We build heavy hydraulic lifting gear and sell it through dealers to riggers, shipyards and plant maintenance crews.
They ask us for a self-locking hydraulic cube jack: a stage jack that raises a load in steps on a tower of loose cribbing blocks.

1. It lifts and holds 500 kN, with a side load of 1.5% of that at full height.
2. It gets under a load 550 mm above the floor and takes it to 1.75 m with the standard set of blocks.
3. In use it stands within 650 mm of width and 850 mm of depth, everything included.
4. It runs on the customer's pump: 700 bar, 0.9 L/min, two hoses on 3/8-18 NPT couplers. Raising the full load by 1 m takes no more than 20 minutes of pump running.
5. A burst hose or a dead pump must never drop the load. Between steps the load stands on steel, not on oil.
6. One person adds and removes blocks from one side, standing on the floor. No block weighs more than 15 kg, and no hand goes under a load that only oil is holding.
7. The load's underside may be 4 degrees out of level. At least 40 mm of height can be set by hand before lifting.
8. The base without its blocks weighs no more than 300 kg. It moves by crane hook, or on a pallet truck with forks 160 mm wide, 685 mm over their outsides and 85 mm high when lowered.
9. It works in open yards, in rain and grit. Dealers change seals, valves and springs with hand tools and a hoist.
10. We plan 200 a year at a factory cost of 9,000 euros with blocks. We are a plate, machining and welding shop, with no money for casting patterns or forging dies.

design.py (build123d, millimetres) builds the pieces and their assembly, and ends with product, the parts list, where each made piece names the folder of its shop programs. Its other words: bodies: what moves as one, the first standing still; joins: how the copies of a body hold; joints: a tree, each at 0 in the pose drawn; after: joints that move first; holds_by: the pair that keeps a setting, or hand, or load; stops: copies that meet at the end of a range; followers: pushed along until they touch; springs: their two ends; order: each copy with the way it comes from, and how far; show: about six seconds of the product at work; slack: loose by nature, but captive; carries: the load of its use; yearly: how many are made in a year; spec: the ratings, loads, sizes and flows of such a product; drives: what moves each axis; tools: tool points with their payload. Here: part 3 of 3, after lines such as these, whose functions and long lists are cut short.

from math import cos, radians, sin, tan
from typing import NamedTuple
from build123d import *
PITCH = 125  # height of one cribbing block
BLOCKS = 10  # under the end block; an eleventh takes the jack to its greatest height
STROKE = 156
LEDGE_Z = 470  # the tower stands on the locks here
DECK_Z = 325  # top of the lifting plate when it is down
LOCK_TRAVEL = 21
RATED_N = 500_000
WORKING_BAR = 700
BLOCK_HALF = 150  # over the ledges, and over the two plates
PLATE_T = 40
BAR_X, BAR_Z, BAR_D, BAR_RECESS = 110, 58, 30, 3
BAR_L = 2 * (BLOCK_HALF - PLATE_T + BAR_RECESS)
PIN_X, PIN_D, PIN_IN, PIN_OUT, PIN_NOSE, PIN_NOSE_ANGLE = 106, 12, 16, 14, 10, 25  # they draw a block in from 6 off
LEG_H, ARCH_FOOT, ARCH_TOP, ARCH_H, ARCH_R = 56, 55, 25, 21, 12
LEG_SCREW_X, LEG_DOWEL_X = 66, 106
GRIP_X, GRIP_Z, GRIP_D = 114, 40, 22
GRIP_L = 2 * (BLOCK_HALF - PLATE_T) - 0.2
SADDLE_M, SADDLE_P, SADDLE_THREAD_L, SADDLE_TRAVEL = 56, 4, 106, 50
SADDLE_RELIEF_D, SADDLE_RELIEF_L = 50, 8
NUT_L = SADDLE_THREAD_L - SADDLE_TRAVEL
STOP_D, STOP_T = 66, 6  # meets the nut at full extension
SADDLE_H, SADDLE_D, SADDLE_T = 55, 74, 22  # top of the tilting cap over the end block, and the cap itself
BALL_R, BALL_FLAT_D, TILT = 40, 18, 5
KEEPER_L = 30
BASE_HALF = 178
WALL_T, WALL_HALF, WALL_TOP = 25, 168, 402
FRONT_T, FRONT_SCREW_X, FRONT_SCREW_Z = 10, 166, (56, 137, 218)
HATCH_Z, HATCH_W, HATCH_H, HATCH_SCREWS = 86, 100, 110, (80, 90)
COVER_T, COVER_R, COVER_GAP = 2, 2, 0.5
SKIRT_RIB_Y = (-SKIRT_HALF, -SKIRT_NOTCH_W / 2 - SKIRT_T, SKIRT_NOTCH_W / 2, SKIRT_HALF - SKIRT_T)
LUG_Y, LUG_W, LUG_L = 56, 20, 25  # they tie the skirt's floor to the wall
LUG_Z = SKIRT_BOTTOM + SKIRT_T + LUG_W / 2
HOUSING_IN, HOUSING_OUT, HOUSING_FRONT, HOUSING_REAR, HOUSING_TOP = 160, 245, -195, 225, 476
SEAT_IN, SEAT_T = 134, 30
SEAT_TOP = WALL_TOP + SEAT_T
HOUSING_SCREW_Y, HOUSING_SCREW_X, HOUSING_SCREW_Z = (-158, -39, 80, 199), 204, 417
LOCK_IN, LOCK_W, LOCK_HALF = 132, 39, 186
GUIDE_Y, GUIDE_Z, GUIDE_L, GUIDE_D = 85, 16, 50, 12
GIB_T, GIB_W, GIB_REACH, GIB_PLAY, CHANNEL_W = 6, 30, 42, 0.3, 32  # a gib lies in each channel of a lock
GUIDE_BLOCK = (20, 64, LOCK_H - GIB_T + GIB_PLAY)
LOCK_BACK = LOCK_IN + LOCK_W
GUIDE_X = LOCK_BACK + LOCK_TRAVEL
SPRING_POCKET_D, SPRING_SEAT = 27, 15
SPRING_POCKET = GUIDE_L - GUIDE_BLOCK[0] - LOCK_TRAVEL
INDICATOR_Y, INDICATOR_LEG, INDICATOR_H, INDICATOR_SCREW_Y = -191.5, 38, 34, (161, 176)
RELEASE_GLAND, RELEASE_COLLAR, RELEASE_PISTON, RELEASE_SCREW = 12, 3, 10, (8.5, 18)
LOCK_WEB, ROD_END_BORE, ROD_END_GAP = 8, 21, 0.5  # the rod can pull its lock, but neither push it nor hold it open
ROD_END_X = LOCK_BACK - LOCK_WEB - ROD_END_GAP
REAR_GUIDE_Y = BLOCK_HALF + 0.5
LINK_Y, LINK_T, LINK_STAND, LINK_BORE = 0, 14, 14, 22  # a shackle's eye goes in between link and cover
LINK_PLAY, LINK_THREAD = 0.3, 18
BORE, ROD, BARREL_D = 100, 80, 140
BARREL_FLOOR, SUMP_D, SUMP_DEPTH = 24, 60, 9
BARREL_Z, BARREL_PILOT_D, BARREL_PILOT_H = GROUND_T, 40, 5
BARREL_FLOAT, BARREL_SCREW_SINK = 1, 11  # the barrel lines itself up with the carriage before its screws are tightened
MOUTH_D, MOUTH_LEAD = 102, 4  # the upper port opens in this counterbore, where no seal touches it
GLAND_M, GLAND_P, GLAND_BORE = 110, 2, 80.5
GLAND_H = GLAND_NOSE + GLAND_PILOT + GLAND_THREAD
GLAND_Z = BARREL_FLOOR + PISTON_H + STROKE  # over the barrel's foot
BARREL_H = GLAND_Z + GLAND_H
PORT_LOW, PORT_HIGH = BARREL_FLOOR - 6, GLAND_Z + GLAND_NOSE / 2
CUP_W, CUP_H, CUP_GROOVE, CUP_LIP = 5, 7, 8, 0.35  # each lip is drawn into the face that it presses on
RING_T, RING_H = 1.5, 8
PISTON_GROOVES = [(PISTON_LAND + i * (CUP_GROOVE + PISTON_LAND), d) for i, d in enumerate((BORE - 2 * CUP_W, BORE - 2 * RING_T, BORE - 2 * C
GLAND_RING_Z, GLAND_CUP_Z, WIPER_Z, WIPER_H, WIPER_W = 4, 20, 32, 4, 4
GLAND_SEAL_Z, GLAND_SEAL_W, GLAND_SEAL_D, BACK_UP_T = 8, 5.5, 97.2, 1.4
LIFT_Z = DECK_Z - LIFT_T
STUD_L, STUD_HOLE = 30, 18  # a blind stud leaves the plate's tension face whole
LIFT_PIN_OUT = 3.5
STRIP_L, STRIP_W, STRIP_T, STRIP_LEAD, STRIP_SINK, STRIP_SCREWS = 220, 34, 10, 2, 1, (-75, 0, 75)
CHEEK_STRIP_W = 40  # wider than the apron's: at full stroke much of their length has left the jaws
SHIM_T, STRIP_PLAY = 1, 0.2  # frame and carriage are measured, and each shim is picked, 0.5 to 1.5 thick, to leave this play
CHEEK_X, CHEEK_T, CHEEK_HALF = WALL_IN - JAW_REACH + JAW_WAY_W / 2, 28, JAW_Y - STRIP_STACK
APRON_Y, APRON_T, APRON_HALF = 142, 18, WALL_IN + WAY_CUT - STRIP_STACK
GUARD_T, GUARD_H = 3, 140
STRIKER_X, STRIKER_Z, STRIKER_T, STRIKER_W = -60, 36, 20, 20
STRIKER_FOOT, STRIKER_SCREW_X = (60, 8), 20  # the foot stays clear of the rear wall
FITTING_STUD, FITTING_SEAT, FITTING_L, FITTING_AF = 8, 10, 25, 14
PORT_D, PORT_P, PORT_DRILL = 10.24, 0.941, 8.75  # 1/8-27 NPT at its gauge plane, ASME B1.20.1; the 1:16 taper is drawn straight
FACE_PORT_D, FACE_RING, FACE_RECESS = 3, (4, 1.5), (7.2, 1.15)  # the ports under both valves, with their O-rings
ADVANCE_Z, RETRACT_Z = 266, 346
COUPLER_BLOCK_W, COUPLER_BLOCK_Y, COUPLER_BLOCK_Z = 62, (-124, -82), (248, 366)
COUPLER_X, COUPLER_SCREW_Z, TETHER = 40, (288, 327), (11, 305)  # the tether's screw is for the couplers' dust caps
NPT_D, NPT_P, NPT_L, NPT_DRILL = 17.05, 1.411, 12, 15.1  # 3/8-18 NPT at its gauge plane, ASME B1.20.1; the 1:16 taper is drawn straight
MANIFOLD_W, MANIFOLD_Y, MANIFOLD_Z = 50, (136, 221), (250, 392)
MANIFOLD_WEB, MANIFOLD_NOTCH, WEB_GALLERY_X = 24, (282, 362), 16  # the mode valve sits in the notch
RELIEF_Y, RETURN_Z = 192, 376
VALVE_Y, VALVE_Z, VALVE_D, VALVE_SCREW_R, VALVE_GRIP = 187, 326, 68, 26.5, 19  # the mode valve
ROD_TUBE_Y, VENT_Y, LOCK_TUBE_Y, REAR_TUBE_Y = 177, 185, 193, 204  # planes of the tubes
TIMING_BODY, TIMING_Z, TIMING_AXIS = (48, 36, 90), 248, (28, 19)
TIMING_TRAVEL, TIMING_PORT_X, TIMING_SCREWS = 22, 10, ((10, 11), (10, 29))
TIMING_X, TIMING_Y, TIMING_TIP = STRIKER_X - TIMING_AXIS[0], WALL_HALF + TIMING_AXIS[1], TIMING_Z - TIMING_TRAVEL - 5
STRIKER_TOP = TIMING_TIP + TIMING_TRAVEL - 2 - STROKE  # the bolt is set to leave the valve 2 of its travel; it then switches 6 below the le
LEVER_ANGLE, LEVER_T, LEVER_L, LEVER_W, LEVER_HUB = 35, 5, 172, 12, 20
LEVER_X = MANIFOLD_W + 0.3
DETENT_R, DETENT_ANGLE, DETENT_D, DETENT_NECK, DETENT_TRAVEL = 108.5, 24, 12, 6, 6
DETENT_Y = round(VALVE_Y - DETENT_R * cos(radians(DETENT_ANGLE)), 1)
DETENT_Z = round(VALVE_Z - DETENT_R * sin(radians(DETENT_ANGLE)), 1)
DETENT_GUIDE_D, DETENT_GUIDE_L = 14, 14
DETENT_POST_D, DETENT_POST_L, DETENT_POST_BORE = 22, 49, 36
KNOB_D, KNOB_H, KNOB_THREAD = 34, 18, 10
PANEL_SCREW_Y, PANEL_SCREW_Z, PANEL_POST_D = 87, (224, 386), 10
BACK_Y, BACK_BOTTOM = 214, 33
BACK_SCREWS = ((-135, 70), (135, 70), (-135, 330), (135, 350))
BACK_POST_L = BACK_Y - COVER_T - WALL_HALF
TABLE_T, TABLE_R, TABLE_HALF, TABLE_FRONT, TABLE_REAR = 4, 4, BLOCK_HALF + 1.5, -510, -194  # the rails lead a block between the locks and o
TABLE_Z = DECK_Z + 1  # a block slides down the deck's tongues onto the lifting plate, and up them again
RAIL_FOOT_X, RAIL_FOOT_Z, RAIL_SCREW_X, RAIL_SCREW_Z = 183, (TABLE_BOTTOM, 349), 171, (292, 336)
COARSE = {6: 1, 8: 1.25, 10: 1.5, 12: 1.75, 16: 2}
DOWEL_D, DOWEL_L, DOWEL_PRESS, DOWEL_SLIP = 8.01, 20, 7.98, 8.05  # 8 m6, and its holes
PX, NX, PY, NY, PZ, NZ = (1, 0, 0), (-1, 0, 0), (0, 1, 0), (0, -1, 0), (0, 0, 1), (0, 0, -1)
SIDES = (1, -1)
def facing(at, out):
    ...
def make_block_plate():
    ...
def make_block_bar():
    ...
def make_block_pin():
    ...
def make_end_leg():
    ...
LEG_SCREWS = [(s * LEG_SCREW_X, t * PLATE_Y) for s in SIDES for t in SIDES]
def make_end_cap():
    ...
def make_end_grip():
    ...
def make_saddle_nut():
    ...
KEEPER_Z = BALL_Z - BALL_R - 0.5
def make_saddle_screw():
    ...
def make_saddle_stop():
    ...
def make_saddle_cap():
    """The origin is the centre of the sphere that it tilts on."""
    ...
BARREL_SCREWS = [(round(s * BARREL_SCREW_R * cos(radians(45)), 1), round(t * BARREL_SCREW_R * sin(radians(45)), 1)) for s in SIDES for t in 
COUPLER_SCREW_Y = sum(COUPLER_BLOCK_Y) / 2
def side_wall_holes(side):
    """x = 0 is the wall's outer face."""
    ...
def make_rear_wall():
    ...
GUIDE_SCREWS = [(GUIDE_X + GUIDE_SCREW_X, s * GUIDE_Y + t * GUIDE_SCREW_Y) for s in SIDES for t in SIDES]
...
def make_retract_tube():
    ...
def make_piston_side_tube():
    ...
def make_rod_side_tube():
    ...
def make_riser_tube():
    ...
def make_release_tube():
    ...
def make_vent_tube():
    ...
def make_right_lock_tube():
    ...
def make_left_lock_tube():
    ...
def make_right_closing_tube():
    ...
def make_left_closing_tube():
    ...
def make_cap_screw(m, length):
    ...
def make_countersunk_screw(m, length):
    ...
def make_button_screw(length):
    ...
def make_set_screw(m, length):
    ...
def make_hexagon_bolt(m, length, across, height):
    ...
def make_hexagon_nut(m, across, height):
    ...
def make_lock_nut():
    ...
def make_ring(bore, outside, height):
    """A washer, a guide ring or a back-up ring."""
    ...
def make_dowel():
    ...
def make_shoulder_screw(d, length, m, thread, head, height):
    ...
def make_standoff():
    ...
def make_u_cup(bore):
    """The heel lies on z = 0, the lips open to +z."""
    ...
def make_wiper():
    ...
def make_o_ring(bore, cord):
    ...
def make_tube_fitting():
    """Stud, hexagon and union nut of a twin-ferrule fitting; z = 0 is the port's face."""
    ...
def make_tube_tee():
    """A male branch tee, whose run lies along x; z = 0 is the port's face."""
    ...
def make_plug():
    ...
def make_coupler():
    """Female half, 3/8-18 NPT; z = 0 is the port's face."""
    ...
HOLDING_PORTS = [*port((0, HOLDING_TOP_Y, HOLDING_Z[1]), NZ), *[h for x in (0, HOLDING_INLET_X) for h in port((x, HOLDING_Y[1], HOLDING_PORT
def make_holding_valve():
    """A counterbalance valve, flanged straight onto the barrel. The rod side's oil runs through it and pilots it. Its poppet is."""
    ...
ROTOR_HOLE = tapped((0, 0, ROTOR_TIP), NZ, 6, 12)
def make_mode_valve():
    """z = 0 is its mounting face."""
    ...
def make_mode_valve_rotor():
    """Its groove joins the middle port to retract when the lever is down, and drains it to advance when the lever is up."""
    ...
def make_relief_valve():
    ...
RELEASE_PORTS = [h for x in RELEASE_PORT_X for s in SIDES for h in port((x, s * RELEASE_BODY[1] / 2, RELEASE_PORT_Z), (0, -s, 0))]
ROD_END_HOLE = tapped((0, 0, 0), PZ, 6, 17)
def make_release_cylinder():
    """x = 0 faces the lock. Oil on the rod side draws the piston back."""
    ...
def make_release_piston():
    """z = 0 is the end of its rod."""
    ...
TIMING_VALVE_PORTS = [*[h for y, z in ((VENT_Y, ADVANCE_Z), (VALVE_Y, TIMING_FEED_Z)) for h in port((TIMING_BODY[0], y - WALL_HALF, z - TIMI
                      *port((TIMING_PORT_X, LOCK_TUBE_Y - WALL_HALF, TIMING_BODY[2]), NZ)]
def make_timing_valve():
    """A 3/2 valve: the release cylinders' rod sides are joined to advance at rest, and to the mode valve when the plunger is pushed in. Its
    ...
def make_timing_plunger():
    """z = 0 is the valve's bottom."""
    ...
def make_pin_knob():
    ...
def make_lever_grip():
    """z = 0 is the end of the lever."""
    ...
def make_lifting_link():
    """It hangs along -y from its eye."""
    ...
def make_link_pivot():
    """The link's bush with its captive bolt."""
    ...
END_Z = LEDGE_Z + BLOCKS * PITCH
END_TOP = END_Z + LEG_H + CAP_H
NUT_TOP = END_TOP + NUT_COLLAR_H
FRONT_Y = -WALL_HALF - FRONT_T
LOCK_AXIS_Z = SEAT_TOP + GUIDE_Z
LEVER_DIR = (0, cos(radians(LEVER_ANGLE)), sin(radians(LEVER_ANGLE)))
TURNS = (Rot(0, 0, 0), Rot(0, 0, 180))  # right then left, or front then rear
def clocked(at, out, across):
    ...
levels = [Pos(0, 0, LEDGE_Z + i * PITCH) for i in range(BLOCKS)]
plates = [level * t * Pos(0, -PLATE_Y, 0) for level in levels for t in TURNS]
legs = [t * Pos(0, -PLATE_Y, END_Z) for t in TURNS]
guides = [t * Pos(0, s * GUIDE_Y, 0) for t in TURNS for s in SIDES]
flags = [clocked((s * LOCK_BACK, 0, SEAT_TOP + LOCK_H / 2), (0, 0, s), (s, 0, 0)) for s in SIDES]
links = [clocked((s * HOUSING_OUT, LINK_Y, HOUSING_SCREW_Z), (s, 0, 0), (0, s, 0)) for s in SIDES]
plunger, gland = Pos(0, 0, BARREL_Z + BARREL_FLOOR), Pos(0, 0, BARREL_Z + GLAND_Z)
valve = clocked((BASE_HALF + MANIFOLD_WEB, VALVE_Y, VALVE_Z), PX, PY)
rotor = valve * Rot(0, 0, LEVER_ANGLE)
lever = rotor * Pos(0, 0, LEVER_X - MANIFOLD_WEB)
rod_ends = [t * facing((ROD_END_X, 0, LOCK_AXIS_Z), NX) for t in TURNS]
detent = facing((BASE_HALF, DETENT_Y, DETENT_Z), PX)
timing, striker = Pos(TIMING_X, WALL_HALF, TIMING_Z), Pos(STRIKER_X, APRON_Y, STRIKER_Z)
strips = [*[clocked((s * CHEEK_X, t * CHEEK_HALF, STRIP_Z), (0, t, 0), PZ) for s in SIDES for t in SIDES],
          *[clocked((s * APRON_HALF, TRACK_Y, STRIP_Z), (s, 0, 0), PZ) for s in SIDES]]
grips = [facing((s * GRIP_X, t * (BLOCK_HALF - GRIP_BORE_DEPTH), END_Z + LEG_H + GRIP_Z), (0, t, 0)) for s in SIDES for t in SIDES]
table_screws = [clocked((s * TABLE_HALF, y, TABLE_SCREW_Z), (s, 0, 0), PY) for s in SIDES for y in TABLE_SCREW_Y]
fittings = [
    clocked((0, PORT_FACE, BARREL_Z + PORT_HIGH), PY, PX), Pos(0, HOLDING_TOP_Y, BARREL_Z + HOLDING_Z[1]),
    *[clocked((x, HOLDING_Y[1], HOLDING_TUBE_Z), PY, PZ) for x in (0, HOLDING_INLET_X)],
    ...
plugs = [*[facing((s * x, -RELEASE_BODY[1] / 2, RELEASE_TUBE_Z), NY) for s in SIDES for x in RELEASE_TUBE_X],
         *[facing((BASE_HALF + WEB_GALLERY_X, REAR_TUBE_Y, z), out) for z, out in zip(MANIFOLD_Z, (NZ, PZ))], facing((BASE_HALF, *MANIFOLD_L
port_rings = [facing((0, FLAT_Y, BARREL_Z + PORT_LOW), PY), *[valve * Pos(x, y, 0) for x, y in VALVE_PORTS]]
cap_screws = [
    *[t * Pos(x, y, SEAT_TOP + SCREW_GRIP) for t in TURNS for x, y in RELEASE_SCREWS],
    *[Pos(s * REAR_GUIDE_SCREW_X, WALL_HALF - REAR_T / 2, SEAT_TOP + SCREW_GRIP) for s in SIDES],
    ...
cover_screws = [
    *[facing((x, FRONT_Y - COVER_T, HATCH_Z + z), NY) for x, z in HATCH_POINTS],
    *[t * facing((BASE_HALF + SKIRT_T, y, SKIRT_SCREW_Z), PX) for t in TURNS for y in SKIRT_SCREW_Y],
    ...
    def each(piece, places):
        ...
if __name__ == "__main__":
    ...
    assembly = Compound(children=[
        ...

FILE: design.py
        Pos(0, WALL_HALF, 0) * make_rear_wall(),  # Rear wall-1
        Pos(SEAT_IN, 0, WALL_TOP) * make_right_seat(),  # Right lock seat-1
        Pos(-SEAT_IN, 0, WALL_TOP) * make_left_seat(),  # Left lock seat-1
        Pos(0, FRONT_Y, 0) * make_front_wall(),  # Front wall-1
        *each(make_countersunk_screw(8, 30), [facing((s * FRONT_SCREW_X, FRONT_Y, z), NY) for s in SIDES for z in FRONT_SCREW_Z]),  # Wall screw
        clocked((0, FRONT_Y, HATCH_Z), NY, PX) * make_hatch(),  # Hatch-1
        *each(make_skirt(), [t * Pos(BASE_HALF, 0, 0) for t in TURNS]),  # Skirt
        *each(make_skirt_rib(), [t * Pos(BASE_HALF, y, 0) for t in TURNS for y in SKIRT_RIB_Y]),  # Skirt rib
        *each(make_skirt_lug(), [t * Pos(BASE_HALF, s * LUG_Y, LUG_Z) for t in TURNS for s in SIDES]),  # Skirt lug
        Pos(0, 0, BARREL_Z) * make_cylinder_barrel(),  # Cylinder barrel-1
        *each(make_cap_screw(10, 25), [facing((x, y, BARREL_SCREW_SINK), NZ) for x, y in BARREL_SCREWS]),  # Barrel screw
        plunger * make_plunger(),  # Plunger-1
        *each(make_u_cup(BORE - 2 * CUP_W), [plunger * facing((0, 0, PISTON_GROOVES[0][0] + CUP_GROOVE), NZ), plunger * Pos(0, 0, PISTON_GROOVES[2][0])]),  # Piston seal
        plunger * Pos(0, 0, PISTON_GROOVES[1][0]) * make_ring(BORE - 2 * RING_T, BORE - 0.04, RING_H),  # Piston guide ring-1
        gland * make_gland(),  # Gland-1
        gland * Pos(0, 0, GLAND_RING_Z) * make_ring(ROD, ROD + 2 * RING_T, RING_H),  # Rod guide ring-1
        gland * facing((0, 0, GLAND_CUP_Z + CUP_GROOVE), NZ) * make_u_cup(ROD),  # Rod seal-1
        gland * Pos(0, 0, WIPER_Z) * make_wiper(),  # Wiper-1
        gland * Pos(0, 0, GLAND_SEAL_Z + (GLAND_SEAL_W - BACK_UP_T) / 2) * make_o_ring(96, 3),  # Gland O-ring-1
        gland * Pos(0, 0, GLAND_SEAL_Z + GLAND_SEAL_W - BACK_UP_T) * make_ring(GLAND_SEAL_D, MOUTH_D, BACK_UP_T),  # Gland back-up ring-1
        Pos(0, 0, LIFT_Z) * make_lifting_plate(),  # Lifting plate-1
        Pos(0, 0, LIFT_Z + STUD_L / 2) * make_set_screw(16, STUD_L),  # Plunger screw-1
        *each(make_dowel(), [Pos(x, y, DECK_Z + LIFT_PIN_OUT - DOWEL_L) for x, y in LIFT_PINS] + [leg * Pos(s * LEG_DOWEL_X, 0, LEG_H - 12) for leg in legs for s in SIDES]),  # Dowel
        *each(make_carriage_cheek(), [t * Pos(CHEEK_X - CHEEK_T / 2, 0, 0) for t in TURNS]),  # Carriage cheek
        Pos(0, APRON_Y, 0) * make_carriage_apron(),  # Carriage apron-1
        Pos(0, GUARD_T - BLOCK_HALF, LIFT_Z) * make_carriage_guard(),  # Carriage guard-1
        *each(make_strip_shim(), strips),  # Strip shim
        *each(make_wear_strip(CHEEK_STRIP_W), [p * Pos(0, 0, SHIM_T) for p in strips[:4]]),  # Cheek strip
        *each(make_wear_strip(STRIP_W), [p * Pos(0, 0, SHIM_T) for p in strips[4:]]),  # Apron strip
        *each(make_countersunk_screw(6, 20), [p * Pos(x, 0, SHIM_T + STRIP_T - STRIP_SINK) for p in strips for x in STRIP_SCREWS]),  # Strip screw
        striker * make_striker(),  # Striker-1
        *each(make_cap_screw(6, 20), [striker * facing((s * STRIKER_SCREW_X, STRIKER_FOOT[1], STRIKER_T / 2), PY) for s in SIDES]),  # Striker screw
        Pos(STRIKER_X, TIMING_Y, STRIKER_TOP - 5.3) * make_hexagon_bolt(8, 40, 13, 5.3),  # Striker bolt-1
        Pos(STRIKER_X, TIMING_Y, STRIKER_Z + STRIKER_T) * make_hexagon_nut(8, 13, 6.8),  # Striker nut-1
        Pos(0, REAR_GUIDE_Y, SEAT_TOP) * make_rear_guide(),  # Rear wear bar-1
        *each(make_lock(), [t * Pos(LOCK_IN, 0, SEAT_TOP) for t in TURNS]),  # Lock
        *each(make_lock_indicator(), flags),  # Lock indicator
        *each(make_button_screw(12), [flag * facing((COVER_T, -y, 0), PX) for flag in flags for y in INDICATOR_SCREW_Y]),  # Indicator screw
        *each(make_lock_guide(), [g * Pos(GUIDE_X, 0, SEAT_TOP) for g in guides]),  # Lock guide
        *each(make_lock_gib(), [g * Pos(GUIDE_X, 0, SEAT_TOP + GUIDE_BLOCK[2]) for g in guides]),  # Lock gib
        *each(make_countersunk_screw(8, 50), [t * Pos(x, y, SEAT_TOP + GUIDE_BLOCK[2] + GIB_T) for t in TURNS for x, y in GUIDE_SCREWS]),  # Gib screw
        *each(make_shoulder_screw(GUIDE_D, GUIDE_L, 10, 16, 18, 8), [g * facing((LOCK_BACK - SPRING_POCKET, 0, LOCK_AXIS_Z), PX) for g in guides]),  # Lock guide pin
        *each(make_lock_spring(), [g * facing((LOCK_BACK - SPRING_POCKET, 0, LOCK_AXIS_Z), PX) for g in guides]),  # Lock spring
        *each(make_release_cylinder(), [t * Pos(GUIDE_X, 0, SEAT_TOP) for t in TURNS]),  # Release cylinder
        *each(make_release_piston(), [t * facing((ROD_END_X, 0, LOCK_AXIS_Z), PX) for t in TURNS]),  # Release piston
        *each(make_ring(6.4, 18, 1.6), rod_ends),  # Rod end washer
        *each(make_cap_screw(6, 16), [p * Pos(0, 0, 1.6) for p in rod_ends]),  # Rod end screw
        *each(make_cap_screw(8, 40), cap_screws),  # Cap screw M8
        timing * make_timing_valve(),  # Timing valve-1
        timing * Pos(*TIMING_AXIS, 0) * make_timing_plunger(),  # Timing plunger-1
        Pos(BASE_HALF, 0, 0) * make_manifold(),  # Manifold-1
        Pos(0, 0, BARREL_Z) * make_holding_valve(),  # Holding valve-1
        clocked((BASE_HALF + MANIFOLD_W, RELIEF_Y, RETURN_Z), PX, PY) * make_relief_valve(),  # Relief valve-1
        valve * make_mode_valve(),  # Mode valve-1
        rotor * make_mode_valve_rotor(),  # Mode valve rotor-1
        *each(make_cap_screw(6, 30), [valve * Pos(x, y, VALVE_GRIP) for x, y in VALVE_SCREWS]),  # Valve screw
        *each(make_o_ring(*FACE_RING), [p * Pos(0, 0, FACE_RECESS[1] / 2) for p in port_rings]),  # Port O-ring
        lever * make_mode_lever(),  # Mode lever-1
        lever * clocked((-LEVER_L, 0, LEVER_T / 2), NX, PY) * make_lever_grip(),  # Lever grip-1
        lever * Pos(0, 0, LEVER_T) * make_ring(6.4, 18, 1.6),  # Lever washer-1
        detent * make_pin_post(),  # Pin post-1
        detent * Pos(0, 0, DETENT_POST_L - DETENT_POST_BORE) * make_pin_spring(),  # Pin spring-1
        detent * Pos(0, 0, LEVER_X) * make_locking_pin(),  # Locking pin-1
        detent * Pos(0, 0, KNOB_X - BASE_HALF) * make_pin_knob(),  # Pin knob-1
        Pos(BASE_HALF, 0, 0) * make_coupler_block(),  # Coupler block-1
        *each(make_cap_screw(8, 65), [facing((BASE_HALF + COUPLER_BLOCK_W - 9, COUPLER_SCREW_Y, z), PX) for z in COUPLER_SCREW_Z]),  # Coupler block screw
        *each(make_coupler(), [facing((BASE_HALF + COUPLER_X, COUPLER_BLOCK_Y[0], z), NY) for z in (ADVANCE_Z, RETRACT_Z)]),  # Coupler
        *each(make_tube_fitting(), fittings),  # Tube fitting
        Pos(TEE_X, LOCK_TUBE_Y, TIMING_TOP) * make_tube_tee(),  # Tube tee-1
        *each(make_plug(), plugs),  # Plug
        Pos(TUBES["Advance tube"][0]) * make_advance_tube(),  # Advance tube-1
        Pos(TUBES["Retract tube"][0]) * make_retract_tube(),  # Retract tube-1
        Pos(TUBES["Piston side tube"][0]) * make_piston_side_tube(),  # Piston side tube-1
        Pos(TUBES["Rod side tube"][0]) * make_rod_side_tube(),  # Rod side tube-1
        Pos(TUBES["Riser tube"][0]) * make_riser_tube(),  # Riser tube-1
        Pos(TUBES["Release tube"][0]) * make_release_tube(),  # Release tube-1
        Pos(TUBES["Vent tube"][0]) * make_vent_tube(),  # Vent tube-1
        Pos(TUBES["Right lock tube"][0]) * make_right_lock_tube(),  # Right lock tube-1
        Pos(TUBES["Left lock tube"][0]) * make_left_lock_tube(),  # Left lock tube-1
        Pos(TUBES["Right closing tube"][0]) * make_right_closing_tube(),  # Right closing tube-1
        Pos(TUBES["Left closing tube"][0]) * make_left_closing_tube(),  # Left closing tube-1
        Pos(HOUSING_OUT, 0, HOUSING_TOP) * make_right_lock_cover(),  # Right lock cover-1
        Pos(-HOUSING_OUT, 0, HOUSING_TOP) * make_left_lock_cover(),  # Left lock cover-1
        Pos(0, HOUSING_REAR, HOUSING_TOP) * make_tie_cover(),  # Tie cover-1
        Pos(0, BACK_Y, 0) * make_back_cover(),  # Back cover-1
        *each(make_standoff(), [facing((x, WALL_HALF, z), PY) for x, z in BACK_SCREWS]),  # Standoff
        Pos(HOUSING_OUT, 0, 0) * make_control_cover(),  # Control cover-1
        *each(make_ring(6.4, 12, 1.6), [facing((BASE_HALF, PANEL_SCREW_Y, z), PX) for z in PANEL_SCREW_Z]),  # Post washer
        *each(make_panel_post(), [facing((BASE_HALF + 1.6, PANEL_SCREW_Y, z), PX) for z in PANEL_SCREW_Z]),  # Panel post
        *each(make_button_screw(12), cover_screws),  # Cover screw
        *each(make_link_pivot(), links),  # Link pivot
        *each(make_lifting_link(), [link * Pos(0, 0, LINK_STAND) for link in links]),  # Lifting link
        Pos(0, 0, TABLE_Z) * make_table_deck(),  # Table deck-1
        Pos(TABLE_HALF, 0, 0) * make_right_table_rail(),  # Right table rail-1
        Pos(-TABLE_HALF, 0, 0) * make_left_table_rail(),  # Left table rail-1
        *each(make_button_screw(16), [p * Pos(0, 0, TABLE_T) for p in table_screws]),  # Table screw
        *each(make_lock_nut(), [p * facing((0, 0, -TABLE_T), NZ) for p in table_screws]),  # Table nut
        *each(make_button_screw(12), [facing((s * RAIL_SCREW_X, FRONT_Y - TABLE_T, z), NY) for s in SIDES for z in RAIL_SCREW_Z]),  # Rail screw
        *each(make_block_plate(), plates),  # Block plate

        *each(make_block_bar(), [level * facing((s * BAR_X, -BAR_L / 2, BAR_Z), PY) for level in levels for s in SIDES]),  # Block bar
        *each(make_countersunk_screw(12, 60), [plate * facing((s * BAR_X, -PLATE_T / 2, BAR_Z), NY) for plate in plates for s in SIDES]),  # Block screw
        *each(make_block_pin(), [plate * Pos(s * PIN_X, 0, PITCH) for plate in plates for s in SIDES]),  # Block pin
        *each(make_end_leg(), legs),  # End block leg
        Pos(0, 0, END_Z + LEG_H) * make_end_cap(),  # End block cap-1
        *each(make_countersunk_screw(10, 80), [Pos(x, y, END_TOP) for x, y in LEG_SCREWS]),  # Leg screw
        *each(make_end_grip(), [facing((s * GRIP_X, -GRIP_L / 2, END_Z + LEG_H + GRIP_Z), PY) for s in SIDES]),  # End block grip
        *each(make_ring(13, 24, 2.5), grips),  # Grip washer
        *each(make_cap_screw(12, 50), [p * Pos(0, 0, 2.5) for p in grips]),  # Grip screw
        Pos(0, 0, NUT_TOP) * make_saddle_nut(),  # Saddle nut-1
        Pos(0, 0, NUT_TOP) * make_saddle_screw(),  # Saddle screw-1
        facing((0, 0, NUT_TOP - SADDLE_THREAD_L), NZ) * make_saddle_stop(),  # Saddle stop-1
        facing((0, 0, NUT_TOP - SADDLE_THREAD_L - STOP_T), NZ) * make_countersunk_screw(8, 20),  # Saddle stop screw-1
        Pos(0, 0, END_TOP + SADDLE_H) * make_saddle_cap(),  # Saddle cap-1
        Pos(0, 0, NUT_TOP + KEEPER_Z) * make_shoulder_screw(8, KEEPER_L, 6, 11, 13, 5.5),  # Saddle keeper-1
    ])


# ================================================================ product
YELLOW, BLACK, RED = "#e6c81e paint", "#38373c paint", "#cf2420 paint"
FRAME_STEEL, SHEET_STEEL, TURNING_STEEL, TABLE_ALLOY = "structural steel S355", "steel DC01", "free-cutting steel 11SMnPb30", "aluminium 5052-H32"
STRONG_STEEL = "alloy steel 42CrMo4"
TUBE_STEEL = "stainless steel 316"


def made(name, material, finish, **more):
    return {name: {"folder": name.lower().replace(" ", "_"), "material": material, "finish": finish, **more}}


def bought(name, article, finish, material=None, grams=None, **more):
    return {name: {"bought": article, "finish": finish, **({"material": material, "grams": grams} if material else {}), **more}}


def thread(male, d, pitch, start, end):
    return {"male": male, "d": d, "pitch": pitch, "from": [0, 0, start], "to": [0, 0, end]}


def threads_of(holes):
    return [{"male": False, "d": h.d, "pitch": h.pitch, "from": list(h.at), "to": [a + h.depth * b for a, b in zip(h.at, h.along)]} for h in holes if h.kind == "tap"]


def copies(name, first, last=None):
    """Copies 1 to first, or first to last."""
    return [f"{name}-{i}" for i in (range(1, first + 1) if last is None else range(first, last + 1))]


def put(names, way, travel):
    return {"put": [names] if isinstance(names, str) else names, "from": list(way), "travel": travel}


def group(name, first, *steps):
    return {"group": name, "steps": [{"put": [first] if isinstance(first, str) else first}, *steps]}


def fitted(name):
    """A seal or a split ring that is sprung into its groove."""
    return {"put": [name], "in_place": "opened"}


def block_copies(i):
    return copies("Block plate", 2 * i - 1, 2 * i) + copies("Block bar", 2 * i - 1, 2 * i) + copies("Block screw", 4 * i - 3, 4 * i) + copies("Block pin", 4 * i - 3, 4 * i)


def block_steps(i):
    return [group(f"block {i}", f"Block plate-{2 * i}", put(copies("Block bar", 2 * i - 1, 2 * i), NY, 20), put(copies("Block screw", 4 * i - 1, 4 * i), PY, 70),
                  put(f"Block plate-{2 * i - 1}", NY, 20), put(copies("Block screw", 4 * i - 3, 4 * i - 2), NY, 70), put(copies("Block pin", 4 * i - 3, 4 * i), PZ, 30)),
            put(f"@block {i}", PZ, 60)]


def strip_steps(i, out):
    return [put(f"Strip shim-{i}", out, 20), put(f"Cheek strip-{i}" if i < 5 else f"Apron strip-{i - 4}", out, 20), put(copies("Strip screw", 3 * i - 2, 3 * i), out, 30)]


def lock_steps(i, name, out):
    pair, inward = (2 * i - 1, 2 * i), tuple(-v for v in out)
    return [group(f"{name} release", [f"Release cylinder-{i}", f"Release piston-{i}"], put(copies("Tube fitting", 2 * i + 3, 2 * i + 4), PY, 20), put(copies("Plug", *pair), NY, 20)),
            group(name, f"Lock-{i}", put(f"Lock indicator-{i}", out, 20), put(copies("Indicator screw", *pair), out, 25), put(f"@{name} release", out, 30),
                  put(f"Rod end washer-{i}", inward, 40), put(f"Rod end screw-{i}", inward, 55), put(copies("Lock spring", *pair), out, 50),
                  put(copies("Lock guide", *pair), out, 30), put(copies("Lock guide pin", *pair), out, 80)),
            put(f"@{name}", PZ, 60), put(copies("Cap screw M8", *pair), PZ, 50), put(copies("Lock gib", *pair), PZ, 20), put(copies("Gib screw", 4 * i - 3, 4 * i), PZ, 60)]


def skirt_steps(i, out):
    inward = tuple(-v for v in out)
    return [group(f"skirt {i}", f"Skirt-{i}", put(copies("Skirt lug", 2 * i - 1, 2 * i), inward, 40), put(copies("Skirt rib", 4 * i - 3, 4 * i), inward, 80)),
            put(f"@skirt {i}", out, 80), put(copies("Cover screw", 4 * i + 1, 4 * i + 4), out, 20),
            {"put": copies("Cap screw M8", 2 * i + 11, 2 * i + 12), "path": [[100 * v for v in inward], [0, 0, WALL_TOP]]}]


def slide(name, on, moves, at, axis, span, **more):
    return {"name": name, "type": "slide", "on": on, "moves": moves, "at": list(at), "axis": list(axis), "range": list(span), **more}


RELEASE_UNIT = "hydraulic block cylinder 16/10 x 21, double acting, spring extended, 700 bar"
TIMING_UNIT = "plunger-operated 3/2 valve with return spring, 1/8-27 NPT, 700 bar"
MODE_UNIT = "rotary shear-seal 3/2 valve, face mounted, 700 bar"
LINK_UNIT = "swivel load ring M12, 1 t"
LARGE_WASHER = "large or penny washer ISO7093 M6, 18 x 1.6, zinc steel"
SEAL_RUBBER = "TPU"
PORT_STUD = [thread(True, PORT_D, PORT_P, 0, -FITTING_STUD)]
FREE_RISE = LEDGE_Z - DECK_Z  # the lifting plate meets the tower after this much of its stroke
PARTING = FREE_RISE - PITCH  # gap over a block that stands on the lowered plate
SADDLE_TURN = 360 * SADDLE_TRAVEL / SADDLE_P
HANDS = ((1, "right"), (2, "left"))
OPEN = {"right lock": LOCK_TRAVEL, "left lock": LOCK_TRAVEL}
SHUT = {"right lock": 0, "left lock": 0}
PULLED = {"right release": LOCK_TRAVEL, "left release": LOCK_TRAVEL, **{name: LOCK_TRAVEL - ROD_END_GAP for name in OPEN}}
LET_GO = {"right release": 0, "left release": 0, **{name: BLOCK_HALF - LOCK_IN for name in OPEN}}  # the locks lie on the tips of the ledges
ADVANCE_IN, RETRACT_IN = ([BASE_HALF + COUPLER_X, COUPLER_BLOCK_Y[0] + NPT_L + 4, z] for z in (ADVANCE_Z, RETRACT_Z))
CARRIAGE_PLATES = [*copies("Carriage cheek", 2), "Carriage apron-1", "Carriage guard-1"]
TUBE_ENDS = {"Riser tube": (1, 2), "Rod side tube": (3, 16), "Piston side tube": (4, 12), "Right lock tube": (5,), "Right closing tube": (6, 13), "Left lock tube": (7,),
             "Left closing tube": (8, 14), "Vent tube": (9, 11), "Release tube": (10, 15), "Advance tube": (17, 19), "Retract tube": (18, 20)}  # the fittings that grip each tube
RELEASE_LINE = [BASE_HALF + WEB_GALLERY_X - 3, VALVE_Y, VALVE_Z]

product = {
    "name": "Self-locking hydraulic cube jack, 500 kN",
    "yearly": 200,
    "pieces": {
        **made("Ground plate", FRAME_STEEL, YELLOW), **made("Left wall", FRAME_STEEL, YELLOW), **made("Rear wall", FRAME_STEEL, YELLOW),
        **made("Right wall", FRAME_STEEL, YELLOW, threads=threads_of(side_wall_holes(1))),
        **made("Right lock seat", FRAME_STEEL, YELLOW), **made("Left lock seat", FRAME_STEEL, YELLOW), **made("Front wall", FRAME_STEEL, YELLOW),
        **made("Hatch", SHEET_STEEL, YELLOW), **made("Skirt", "mild steel S235", YELLOW), **made("Skirt rib", "mild steel S235", YELLOW),
        **made("Skirt lug", "mild steel S235", YELLOW),
        **made("Cylinder barrel", STRONG_STEEL, YELLOW, threads=[thread(False, GLAND_M, GLAND_P, BARREL_H, GLAND_SEAT + 2 * GLAND_P)]),
        **made("Plunger", STRONG_STEEL, "chrome"),
        **made("Gland", STRONG_STEEL, "blackened steel", threads=[thread(True, GLAND_M, GLAND_P, GLAND_SHOULDER, GLAND_H)]),
        **made("Lifting plate", STRONG_STEEL, BLACK), **made("Carriage cheek", STRONG_STEEL, BLACK), **made("Carriage apron", STRONG_STEEL, BLACK),
        **made("Carriage guard", FRAME_STEEL, BLACK), **made("Strip shim", "stainless steel 304", "stainless steel"),
        **made("Guide jaw", STRONG_STEEL, YELLOW), **made("Striker", FRAME_STEEL, "zinc steel"), **made("Rear wear bar", "wear steel 450 HB", "blackened steel"),
        **made("Lock", STRONG_STEEL, "blackened steel"), **made("Lock indicator", SHEET_STEEL, RED), **made("Lock guide", FRAME_STEEL, "zinc steel"),
        **made("Lock gib", FRAME_STEEL, "blackened steel"),
        **made("Lock spring", "spring steel", "blackened steel"), **made("Pin spring", "stainless steel 304", "stainless steel"),
        **made("Manifold", STRONG_STEEL, "zinc steel"), **made("Coupler block", STRONG_STEEL, "#efe48a paint"),
        **made("Mode lever", "stainless steel 304", "stainless steel"),
        **made("Pin post", TURNING_STEEL, "zinc steel", threads=[thread(True, 10, COARSE[10], -3, -12)]), **made("Locking pin", "stainless steel 303", "stainless steel"),
        **made("Panel post", TURNING_STEEL, YELLOW, threads=[thread(True, 6, COARSE[6], -2, -11)]),
        **{name: piece for tube_name in TUBES for name, piece in made(tube_name, TUBE_STEEL, "stainless steel").items()},
        **made("Right lock cover", SHEET_STEEL, YELLOW), **made("Left lock cover", SHEET_STEEL, YELLOW), **made("Tie cover", SHEET_STEEL, YELLOW),
        **made("Back cover", SHEET_STEEL, YELLOW), **made("Control cover", SHEET_STEEL, YELLOW),
        **made("Table deck", TABLE_ALLOY, "aluminium"), **made("Right table rail", TABLE_ALLOY, "aluminium"), **made("Left table rail", TABLE_ALLOY, "aluminium"),
        **made("Block plate", STRONG_STEEL, BLACK), **made("Block bar", FRAME_STEEL, BLACK), **made("Block pin", "stainless steel 420", "stainless steel"),
        **made("End block leg", STRONG_STEEL, BLACK), **made("End block cap", STRONG_STEEL, YELLOW), **made("End block grip", FRAME_STEEL, YELLOW),
        **made("Saddle nut", STRONG_STEEL, "blackened steel", threads=[thread(False, SADDLE_M, SADDLE_P, 0, -NUT_L)]),
        **made("Saddle screw", STRONG_STEEL, "blackened steel", threads=[thread(True, SADDLE_M, SADDLE_P, -SADDLE_RELIEF_L, -SADDLE_THREAD_L)]),
        **made("Saddle cap", STRONG_STEEL, "blackened steel"), **made("Saddle stop", FRAME_STEEL, "blackened steel"),
        **bought("Saddle stop screw", "ISO10642 M8x20", "blackened steel"), **bought("Leg screw", "ISO10642 M10x80", "zinc steel"),
        **bought("Wall screw", "ISO10642 M8x30", "zinc steel"), **bought("Barrel screw", "ISO4762 M10x25", "zinc steel"),
        **bought("Block screw", "ISO10642 M12x60", "zinc steel"), **bought("Indicator screw", "ISO7380 M6x12", "blackened steel"),
        **bought("Gib screw", "ISO10642 M8x50", "blackened steel"), **bought("Rod end screw", "ISO4762 M6x16", "blackened steel"), **bought("Valve screw", "ISO4762 M6x30", "blackened steel"),
        **bought("Plunger screw", "ISO4026 M16x30", "blackened steel"), **bought("Strip screw", "ISO10642 M6x20", "blackened steel"),
        **bought("Cap screw M8", "ISO4762 M8x40", "blackened steel"), **bought("Coupler block screw", "ISO4762 M8x65", "zinc steel"),
        **bought("Grip screw", "ISO4762 M12x50", "zinc steel"), **bought("Grip washer", "ISO7089 M12", "zinc steel"), **bought("Post washer", "ISO7089 M6", "blackened steel"),
        **bought("Cover screw", "ISO7380 M6x12", "blackened steel"), **bought("Rail screw", "ISO7380 M6x12", "zinc steel"), **bought("Table screw", "ISO7380 M6x16", "zinc steel"),
        **bought("Table nut", "ISO7040 M6", "zinc steel"), **bought("Striker screw", "ISO4762 M6x20", "zinc steel"),
        **bought("Striker bolt", "ISO4017 M8x40", "zinc steel"), **bought("Striker nut", "ISO4032 M8", "zinc steel"),
        **bought("Lever washer", LARGE_WASHER, "zinc steel", "mild steel S235", 2.8), **bought("Rod end washer", LARGE_WASHER, "zinc steel", "mild steel S235", 2.8),
        **bought("Dowel", "hardened dowel pin 8 m6 x 20, steel, ISO 8734", "ground steel", "hardened steel, 60 HRC", 7.9),
        **bought("Lock guide pin", "shoulder screw 12 x 50, M10, ISO 7379, 12.9", "blackened steel", "alloy steel 12.9", 67, threads=[thread(True, 10, 1.5, -3, -16)]),
        **bought("Saddle keeper", "shoulder screw 8 x 30, M6, ISO 7379, 12.9", "blackened steel", "alloy steel 12.9", 19, threads=[thread(True, 6, 1, -3, -11)]),
        **bought("Standoff", "male-female hexagon standoff M6 x 44 + 10, 10 across flats, steel", "zinc steel", "steel", 30,
                 threads=[thread(True, 6, 1, 0, -10), thread(False, 6, 1, BACK_POST_L, BACK_POST_L - 12)]),
        **bought("Cheek strip", "self-lubricating wear plate 220 x 40 x 10, high-tensile bronze with graphite plugs, 100 MPa", "bronze", "bronze CuZn25Al5", 660),
        **bought("Apron strip", "self-lubricating wear plate 220 x 34 x 10, high-tensile bronze with graphite plugs, 100 MPa", "bronze", "bronze CuZn25Al5", 560),
        **bought("Piston seal", "hydraulic piston seal 90 x 100 x 7, polyurethane u-cup with back-up ring, 700 bar", "blue", SEAL_RUBBER, 10),
        **bought("Rod seal", "hydraulic rod seal 80 x 90 x 7, polyurethane u-cup with back-up ring, 700 bar", "blue", SEAL_RUBBER, 9),
        **bought("Wiper", "rod wiper 80 x 88 x 4, polyurethane", "blue", SEAL_RUBBER, 4),
        **bought("Piston guide ring", "split guide ring 97 x 100 x 8, fabric and phenolic resin", "#8a6a3a plastic", "phenolic laminate", 5, flexible=True),
        **bought("Rod guide ring", "split guide ring 80 x 83 x 8, fabric and phenolic resin", "#8a6a3a plastic", "phenolic laminate", 4, flexible=True),
        **bought("Gland back-up ring", "split back-up ring 97.2 x 102 x 1.4, PTFE", "white plastic", "PTFE", 2.2, flexible=True),
        **bought("Gland O-ring", "ORING 96x3", "black rubber", "rubber NBR", 2.7), **bought("Port O-ring", "ORING 4x1.5", "black rubber", "rubber NBR", 0.04),
        **bought("Tube fitting", "twin-ferrule male connector, tube 6 mm, 1/8-27 NPT, 700 bar", "stainless steel", "stainless steel 316", 30, threads=PORT_STUD),
        **bought("Tube tee", "twin-ferrule male branch tee, tube 6 mm, 1/8-27 NPT, 700 bar", "stainless steel", "stainless steel 316", 60, threads=PORT_STUD),
        **bought("Plug", "pipe plug 1/8-27 NPT, hexagon socket, 700 bar", "blackened steel", "steel", 4, threads=PORT_STUD),
        **bought("Coupler", "hydraulic quick coupler, female half, 3/8-18 NPT, 700 bar", "zinc steel", "steel", 220, threads=[thread(True, NPT_D, NPT_P, 0, -NPT_L)]),
        **bought("Holding valve", "flange-mounted counterbalance valve, set to 850 bar, pilot ratio 2, 1/8-27 NPT", "zinc steel", "steel", 750, threads=threads_of(HOLDING_PORTS)),
        **bought("Relief valve", "rod-side safety valve M12x1.5, set to 750 bar", "zinc steel", "steel", 100, threads=[thread(True, 12, 1.5, 0, -8)]),
        **bought("Mode valve", MODE_UNIT, "blackened steel", "steel", 590), **bought("Mode valve rotor", MODE_UNIT, "steel", "steel", 115, threads=threads_of(ROTOR_HOLE)),
        **bought("Release cylinder", RELEASE_UNIT, "blackened steel", "steel", 680, threads=threads_of(RELEASE_PORTS)),
        **bought("Release piston", RELEASE_UNIT, "chrome", "steel", 40, threads=threads_of(ROD_END_HOLE)),
        **bought("Timing valve", TIMING_UNIT, "blackened steel", "steel", 1070, threads=threads_of(TIMING_VALVE_PORTS)),
        **bought("Timing plunger", TIMING_UNIT, "chrome", "steel", 55),
        **bought("Pin knob", "mushroom knob 34 mm, M6, red", "#cf2420 plastic", "bakelite", 20, threads=[thread(False, 6, 1, 0, KNOB_THREAD)]),
        **bought("Lever grip", "soft push-on grip for a flat lever 12 x 5", "black rubber", "TPE", 12),
        **bought("Link pivot", LINK_UNIT, "zinc steel", "alloy steel", 160, threads=[thread(True, 12, COARSE[12], 0, -LINK_THREAD)]),
        **bought("Lifting link", LINK_UNIT, RED, "alloy steel", 295),
    },
    "bodies": {
        "base": ["Ground plate-1"],
        "plunger": ["Plunger-1", *copies("Piston seal", 2), "Piston guide ring-1", "Lifting plate-1", "Plunger screw-1", *copies("Dowel", 4), *CARRIAGE_PLATES,
                    *copies("Strip shim", 6), *copies("Cheek strip", 4), *copies("Apron strip", 2), *copies("Strip screw", 18), "Striker-1", *copies("Striker screw", 2), "Striker bolt-1", "Striker nut-1"],
        **{f"{side} lock": [f"Lock-{i}", f"Lock indicator-{i}", *copies("Indicator screw", 2 * i - 1, 2 * i), *copies("Lock guide pin", 2 * i - 1, 2 * i)] for i, side in HANDS},
        **{f"{side} release": [f"Release piston-{i}", f"Rod end washer-{i}", f"Rod end screw-{i}"] for i, side in HANDS},
        "bottom block": block_copies(1),
        "tower": [*[c for i in range(2, BLOCKS + 1) for c in block_copies(i)], *copies("End block leg", 2), "End block cap-1", *copies("End block grip", 2),
                  *copies("Grip washer", 4), *copies("Grip screw", 4), *copies("Dowel", 5, 8), *copies("Leg screw", 4), "Saddle nut-1"],
        "saddle screw": ["Saddle screw-1", "Saddle keeper-1", "Saddle stop-1", "Saddle stop screw-1"],
        "saddle cap": ["Saddle cap-1"],
        "timing plunger": ["Timing plunger-1"],
        "mode lever": ["Mode valve rotor-1", "Mode lever-1", "Lever grip-1", "Lever washer-1", "Cover screw-34"],
        "locking pin": ["Locking pin-1", "Pin knob-1"],
        "right link": ["Lifting link-1"],
        "left link": ["Lifting link-2"],
    },
    "joins": [
        # The screws of the blocks, the end block, the saddle, the locks, the carriage and the lever, and the knob, are set with thread locker, which no join names
        # MAG welds. The jaws go on their walls first, and the ways are milled; then the frame is welded in a jig, faced, tapped and painted.
        # Seats and jaws to walls, and cheeks and apron to the lifting plate, are welded right through, with their ends ground smooth. Their bevels are drawn square
        # Jaws and carriage are welded preheated, with wire as strong as their steel. Each jaw has a 10 mm fillet on both sides.
        *[[f"{wall} wall-1", "Ground plate-1", "weld"] for wall in ("Right", "Left", "Rear")],
        *[pair for side in ("Right", "Left") for pair in ([f"{side} wall-1", "Rear wall-1", "weld"], [f"{side} lock seat-1", f"{side} wall-1", "weld"], [f"{side} lock seat-1", "Rear wall-1", "weld"])],
        *[[f"Guide jaw-{i}", "Right wall-1" if i < 3 else "Left wall-1", "weld"] for i in range(1, 5)],
        *[[plate, "Lifting plate-1", "weld"] for plate in CARRIAGE_PLATES],
        *[[f"Skirt rib-{i}", f"Skirt-{(i + 3) // 4}", "weld"] for i in range(1, 9)],
        *[[f"Skirt lug-{i}", f"Skirt-{(i + 1) // 2}", "weld"] for i in range(1, 5)],
        *[[f"Dowel-{i}", "Lifting plate-1", "press"] for i in range(1, 5)],
        *[[f"Dowel-{i}", f"End block leg-{(i - 3) // 2}", "press"] for i in range(5, 9)],
        *[[f"{name}-1", f"Tube fitting-{i}", "crimp"] for name, ends in TUBE_ENDS.items() for i in ends],  # a union nut swages two ferrules onto the tube, and can be undone
        *[[f"{side} lock tube-1", "Tube tee-1", "crimp"] for side in ("Right", "Left")],
        ["Lever grip-1", "Mode lever-1", "press"], ["Saddle nut-1", "End block cap-1", "press"],
        *[[f"Block pin-{i}", f"Block plate-{(i + 1) // 2}", "press"] for i in range(1, 4 * BLOCKS + 1)],
        *[[f"Block plate-{i}", f"Block plate-{i - 2}", "rests"] for i in range(5, 2 * BLOCKS + 1)],
        *[[f"End block leg-{i}", f"Block plate-{2 * BLOCKS - 2 + i}", "rests"] for i in (1, 2)],
    ],
    "joints": [
        slide("lift", "base", "plunger", (0, 0, BARREL_Z + GLAND_Z), PZ, (0, STROKE), after={**OPEN, "stack": -FREE_RISE}),
        slide("right lock", "base", "right lock", (GUIDE_X, 0, LOCK_AXIS_Z), PX, (0, LOCK_TRAVEL)),
        slide("left lock", "base", "left lock", (-GUIDE_X, 0, LOCK_AXIS_Z), NX, (0, LOCK_TRAVEL)),
        *[slide(f"{side} release", "base", f"{side} release", (s * (GUIDE_X + RELEASE_GLAND), 0, LOCK_AXIS_Z), (s, 0, 0), (0, LOCK_TRAVEL), after={f"{side} lock": LOCK_TRAVEL})
          for s, (_, side) in zip(SIDES, HANDS)],
        # The blocks are loose: at 0 they stand on the locks, at the low end on the lifting plate, and only weight and pins keep one on the next.
        slide("stack", "plunger", "bottom block", (0, 0, LEDGE_Z), PZ, (-FREE_RISE, 0), after=OPEN, comes_out=True, holds_by=["Lock-1", "Block plate-1"]),
        slide("parting", "bottom block", "tower", (0, 0, LEDGE_Z + PITCH), PZ, (0, PARTING), lifts_off=True, comes_out=True, holds_by="load"),
        {"name": "saddle screw", "type": "screw", "on": "tower", "moves": "saddle screw", "at": [0, 0, END_TOP], "axis": list(PZ), "pitch": SADDLE_P,
         "range": [0, SADDLE_TURN]},
        {"name": "saddle", "type": "ball", "on": "saddle screw", "moves": "saddle cap", "at": [0, 0, END_TOP + SADDLE_H], "axis": list(PZ), "range": [-TILT, TILT], "holds_by": "load"},
        slide("timing valve", "base", "timing plunger", (STRIKER_X, TIMING_Y, TIMING_Z), PZ, (0, TIMING_TRAVEL)),
        {"name": "mode lever", "type": "hinge", "on": "base", "moves": "mode lever", "at": [TUBE_X, VALVE_Y, VALVE_Z], "axis": list(NX), "range": [0, LEVER_ANGLE],
         "after": {"locking pin": DETENT_TRAVEL}, "holds_by": ["Locking pin-1", "Mode lever-1"]},
        slide("locking pin", "base", "locking pin", (BASE_HALF + DETENT_POST_L, DETENT_Y, DETENT_Z), NX, (0, DETENT_TRAVEL)),
        *[{"name": name, "type": "hinge", "on": "base", "moves": name, "at": [s * (HOUSING_OUT + LINK_STAND + LINK_T / 2), LINK_Y, HOUSING_SCREW_Z], "axis": [s, 0, 0], "slack": True}
          for s, name in ((1, "right link"), (-1, "left link"))],
    ],
    "stops": [
        {"joint": "lift", "at": 0, "between": ["Plunger-1", "Cylinder barrel-1"]}, {"joint": "lift", "at": STROKE, "between": ["Plunger-1", "Gland-1"]},
        *[stop for name, i in (("right lock", 1), ("left lock", 2)) for stop in (
            {"joint": name, "at": 0, "between": [f"Lock guide pin-{2 * i}", f"Lock guide-{2 * i}"]}, {"joint": name, "at": LOCK_TRAVEL, "between": [f"Lock-{i}", f"Lock guide-{2 * i}"]})],
        *[{"joint": f"{side} release", "at": at, "between": [f"Release piston-{i}", f"Release cylinder-{i}"]} for i, side in HANDS for at in (0, LOCK_TRAVEL)],
        {"joint": "saddle screw", "at": 0, "between": ["Saddle screw-1", "Saddle nut-1"]}, {"joint": "saddle screw", "at": SADDLE_TURN, "between": ["Saddle stop-1", "Saddle nut-1"]},
        {"joint": "stack", "at": -FREE_RISE, "between": ["Block plate-1", "Lifting plate-1"]},
        {"joint": "locking pin", "at": 0, "between": ["Locking pin-1", "Mode lever-1"]}, {"joint": "locking pin", "at": DETENT_TRAVEL, "between": ["Pin knob-1", "Control cover-1"]},
    ],
    "followers": [{"joint": "timing valve", "between": ["Timing plunger-1", "Striker bolt-1"], "toward": -1}],
    "springs": [
        *[{"copy": f"Lock spring-{2 * i + k + 1}", "from": [name, [s * (LOCK_BACK - SPRING_POCKET), s * t * GUIDE_Y, LOCK_AXIS_Z]],
           "to": ["base", [s * (GUIDE_X + SPRING_SEAT), s * t * GUIDE_Y, LOCK_AXIS_Z]]}
          for i, (s, name) in enumerate(((1, "right lock"), (-1, "left lock"))) for k, t in enumerate(SIDES)],
        {"copy": "Pin spring-1", "from": ["base", [BASE_HALF + DETENT_POST_L - DETENT_POST_BORE, DETENT_Y, DETENT_Z]], "to": ["locking pin", [BASE_HALF + LEVER_X - DETENT_GUIDE_L, DETENT_Y, DETENT_Z]]},
    ],
    # No electrics. The supply is an outside pump, 700 bar and 0.9 L/min, on the two couplers: 78.5 cm2 of piston give 500 kN at 637 bar and 1.9 mm/s.
    # The safety valve lies above the pump's pressure: it opens only if the plunger is advanced with the retract coupler shut.
    "drives": [
        # rated: the load with tower, carriage and friction, at 650 bar. Its brake is the holding valve in mid-stroke and the locks between strokes
        {"joint": "lift", "by": ["Cylinder barrel-1", "Plunger-1"], "rated": RATED_N + 10_000, "peak": 549_000, "speed": 1.9, "brake": True},
        # The cap sides always stand on advance, so its pressure and its back-pressure push the rods out. The rod sides get retract oil only with the lever
        # down and the plunger above 139; they draw the locks at 55 bar, before the holding valve opens (90 bar at rated load). Otherwise they stand on advance too.
        # In lifting, a block's ramps open the locks along the resting rods, and the springs shut them.
        *[{"joint": f"{side} release", "by": [f"Release cylinder-{i}", f"Release piston-{i}"], "rated": 8100, "peak": 8100, "speed": 60} for i, side in HANDS],
    ],
    "tools": [{"on": "Saddle cap-1", "at": [0, 0, END_TOP + SADDLE_H], "payload_kg": round(RATED_N / 9.81)}],
    "carries": [{"on": ["Saddle cap-1"], "newtons": RATED_N}],
    "order": [
        {"put": ["Ground plate-1"]}, put("Rear wall-1", PZ, 40),
        group("right wall", "Right wall-1", put(copies("Guide jaw", 2), NX, 20)), put("@right wall", PX, 80),
        group("left wall", "Left wall-1", put(copies("Guide jaw", 3, 4), PX, 20)), put("@left wall", NX, 80), put("Right lock seat-1", PX, 60), put("Left lock seat-1", NX, 60),
        *skirt_steps(1, PX), *skirt_steps(2, NX),
        group("plunger", "Plunger-1", fitted("Piston seal-1"), fitted("Piston guide ring-1"), fitted("Piston seal-2")),
        group("gland", "Gland-1", fitted("Rod guide ring-1"), fitted("Rod seal-1"), fitted("Wiper-1"), fitted("Gland back-up ring-1"), fitted("Gland O-ring-1")),
        group("holding valve", "Holding valve-1", put("Port O-ring-1", NY, 10), put("Tube fitting-2", PZ, 20), put(copies("Tube fitting", 3, 4), PY, 20), put("Riser tube-1", PZ, 20)),
        group("carriage", "Lifting plate-1", put(CARRIAGE_PLATES, NZ, 20), put(copies("Dowel", 4), PZ, 25),
              *[step for i, out in enumerate((PY, NY, PY, NY, PX, NX), 1) for step in strip_steps(i, out)]),
        # the carriage is spun onto the stud with the plunger run out, before both go into the frame
        group("cylinder", "Cylinder barrel-1", put("@plunger", PZ, 240), put("@gland", PZ, 60), put("Tube fitting-1", PY, 20), put("@holding valve", PY, 30),
              put(copies("Cap screw M8", 11, 12), PY, 60), put("Plunger screw-1", PZ, 30), put("@carriage", PZ, 280)),
        put("@cylinder", PZ, 430), put(copies("Barrel screw", 4), NZ, 45), put("Rod side tube-1", PY, 140), put("Piston side tube-1", PY, 140),
        group("striker bolt", "Striker bolt-1", put("Striker nut-1", NZ, 30)), group("striker", "Striker-1", put("@striker bolt", PZ, 30)),
        put("@striker", PY, 80), put(copies("Striker screw", 2), PY, 80),
        put("Rear wear bar-1", PZ, 30), put(copies("Cap screw M8", 5, 6), PZ, 60),
        *lock_steps(1, "right lock", PX), *lock_steps(2, "left lock", NX),
        group("timing valve", ["Timing valve-1", "Timing plunger-1"], put("Tube tee-1", PZ, 20), put(copies("Tube fitting", 9, 10), PX, 20),
              put("Right lock tube-1", PX, 20), put("Left lock tube-1", NX, 20)),
        put("@timing valve", PY, 200), put(copies("Cap screw M8", 7, 8), PY, 60), put(["Vent tube-1", "Release tube-1"], PX, 20),
        put(["Right closing tube-1", "Left closing tube-1"], PY, 200),
        group("mode valve", ["Mode valve-1", "Mode valve rotor-1"], put(copies("Port O-ring", 2, 4), NX, 10)),
        group("manifold", "Manifold-1", put("Plug-5", NZ, 20), put("Plug-6", PZ, 20), put("Plug-7", NX, 20), put(copies("Tube fitting", 11, 16), NX, 20),
              put(copies("Tube fitting", 17, 18), NY, 20), put("Relief valve-1", PX, 20), put("@mode valve", PX, 40), put(copies("Valve screw", 4), PX, 45)),
        put("@manifold", PX, 100), put(copies("Cap screw M8", 9, 10), PX, 70),
        group("coupler block", "Coupler block-1", put(copies("Coupler", 2), NY, 25), put("Cover screw-33", NY, 20), put(copies("Tube fitting", 19, 20), PY, 20),
              put(["Advance tube-1", "Retract tube-1"], PY, 20)),
        {"put": ["@coupler block"], "path": [[0, -20, 0], [90, 0, 0]]}, put(copies("Coupler block screw", 2), PX, 80),
        put("Pin post-1", PX, 70), put("Pin spring-1", PX, 50), put("Locking pin-1", PX, 30),
        put("Front wall-1", NY, 40), put(copies("Wall screw", 6), NY, 40), put("Hatch-1", NY, 20), put(copies("Cover screw", 4), NY, 20),
        put(copies("Standoff", 4), PY, 60), put("Back cover-1", PY, 60), put(copies("Cover screw", 27, 30), PY, 20),
        group("mode lever", "Mode lever-1", put("Lever grip-1", tuple(-v for v in LEVER_DIR), 55)), put("@mode lever", PX, 60), put("Lever washer-1", PX, 20), put("Cover screw-34", PX, 25),
        put(["Right lock cover-1", "Left lock cover-1"], PZ, 90), put(copies("Cover screw", 13, 16), PX, 20), put(copies("Cover screw", 17, 20), NX, 20), put(copies("Cover screw", 21, 22), NY, 20),
        put("Tie cover-1", PY, 80), put(copies("Cover screw", 23, 26), PY, 20),
        put(copies("Post washer", 2), PX, 70), put(copies("Panel post", 2), PX, 70), put("Control cover-1", PX, 80), put(copies("Cover screw", 31, 32), PX, 20), put("Pin knob-1", PX, 20),
        *[put([f"Link pivot-{i}", f"Lifting link-{i}"], out, 30) for i, out in ((1, PX), (2, NX))],
        group("table", "Table deck-1", put("Right table rail-1", PX, 20), put(copies("Table screw", 3), PX, 25), put(copies("Table nut", 3), NX, 20),
              put("Left table rail-1", NX, 20), put(copies("Table screw", 4, 6), NX, 25), put(copies("Table nut", 4, 6), PX, 20)),
        put("@table", NY, 60), put(copies("Rail screw", 4), NY, 20),
        # the jack builds its tower itself, end block first and from below; here the blocks are stacked from above
        *[step for i in range(1, BLOCKS + 1) for step in block_steps(i)],
        *[group(f"leg {i}", f"End block leg-{i}", put(copies("Dowel", 2 * i + 3, 2 * i + 4), PZ, 25)) for i in (1, 2)],
        group("end block", "End block cap-1", put("Saddle nut-1", PZ, 70), put(["@leg 1", "@leg 2"], NZ, 25), put(copies("Leg screw", 4), PZ, 90), put(copies("End block grip", 2), PZ, 40),
              put(["Grip washer-1", "Grip washer-3"], PY, 25), put(["Grip screw-1", "Grip screw-3"], PY, 70), put(["Grip washer-2", "Grip washer-4"], NY, 25),
              put(["Grip screw-2", "Grip screw-4"], NY, 70), put("Saddle screw-1", PZ, 110), put("Saddle stop-1", NZ, 30), put("Saddle stop screw-1", NZ, 30),
              put("Saddle cap-1", PZ, 25), put("Saddle keeper-1", PZ, 60)),
        put("@end block", PZ, 60),
    ],
    "show": [
        {"move": {"lift": FREE_RISE, "stack": -FREE_RISE}, "seconds": 0.9},
        {"move": {"lift": STROKE}, "seconds": 0.3},
        {"move": PULLED, "seconds": 0.3},
        {"move": {"lift": FREE_RISE - 7}, "seconds": 0.2},
        {"move": LET_GO, "seconds": 0.15},
        {"move": {"lift": 72}, "seconds": 0.45},
        {"move": {"lift": PARTING + 8, **SHUT}, "seconds": 0.35},
        {"move": {"lift": PARTING}, "seconds": 0.2},
        {"move": {"lift": 0, "parting": PARTING}, "seconds": 0.3},
        {"move": {"locking pin": DETENT_TRAVEL}, "seconds": 0.15},
        {"move": {"mode lever": LEVER_ANGLE}, "seconds": 0.35},
        {"move": {"locking pin": 0}, "seconds": 0.15},
        {"move": {"lift": PARTING, "parting": 0}, "seconds": 0.3},
        {"move": {"lift": PARTING + 8}, "seconds": 0.15},
        {"move": {"lift": 72, **OPEN}, "seconds": 0.35},
        {"move": {"lift": STROKE}, "seconds": 0.6},
        {"move": SHUT, "seconds": 0.2},
        {"move": {"lift": FREE_RISE}, "seconds": 0.2},
        {"move": {"lift": 0, "stack": 0, "saddle screw": SADDLE_TURN}, "seconds": 1},
    ],
    "spec": {
        "grams": 400_000,
        "size": [None, None, END_TOP + SADDLE_H],
        "mates": [["Coupler block-1", "3/8 NPT"]],
        "loads": [{"in": "Cylinder barrel-1", "bar": WORKING_BAR}],
        "flows": [
            {"of": "hydraulic oil", "bar": WORKING_BAR, "in": ADVANCE_IN, "out": [0, SUMP_D / 3, BARREL_Z + PORT_LOW + 1], "bore": 2},
            {"of": "hydraulic oil", "bar": WORKING_BAR, "in": RETRACT_IN, "out": [0, (BORE + ROD) / 4, BARREL_Z + GLAND_Z - 20], "bore": 2},
            {"of": "hydraulic oil", "bar": WORKING_BAR, "in": [TUBE_X, RELIEF_Y, RETURN_Z], "out": RELEASE_LINE, "open": {"mode lever": 0}, "shut": {"mode lever": LEVER_ANGLE}, "bore": 2},
            {"of": "hydraulic oil", "bar": WORKING_BAR, "in": RELEASE_LINE, "out": [TUBE_X, RELIEF_Y, ADVANCE_Z], "open": {"mode lever": LEVER_ANGLE}, "shut": {"mode lever": 0}, "bore": 2},
        ],
    },
}
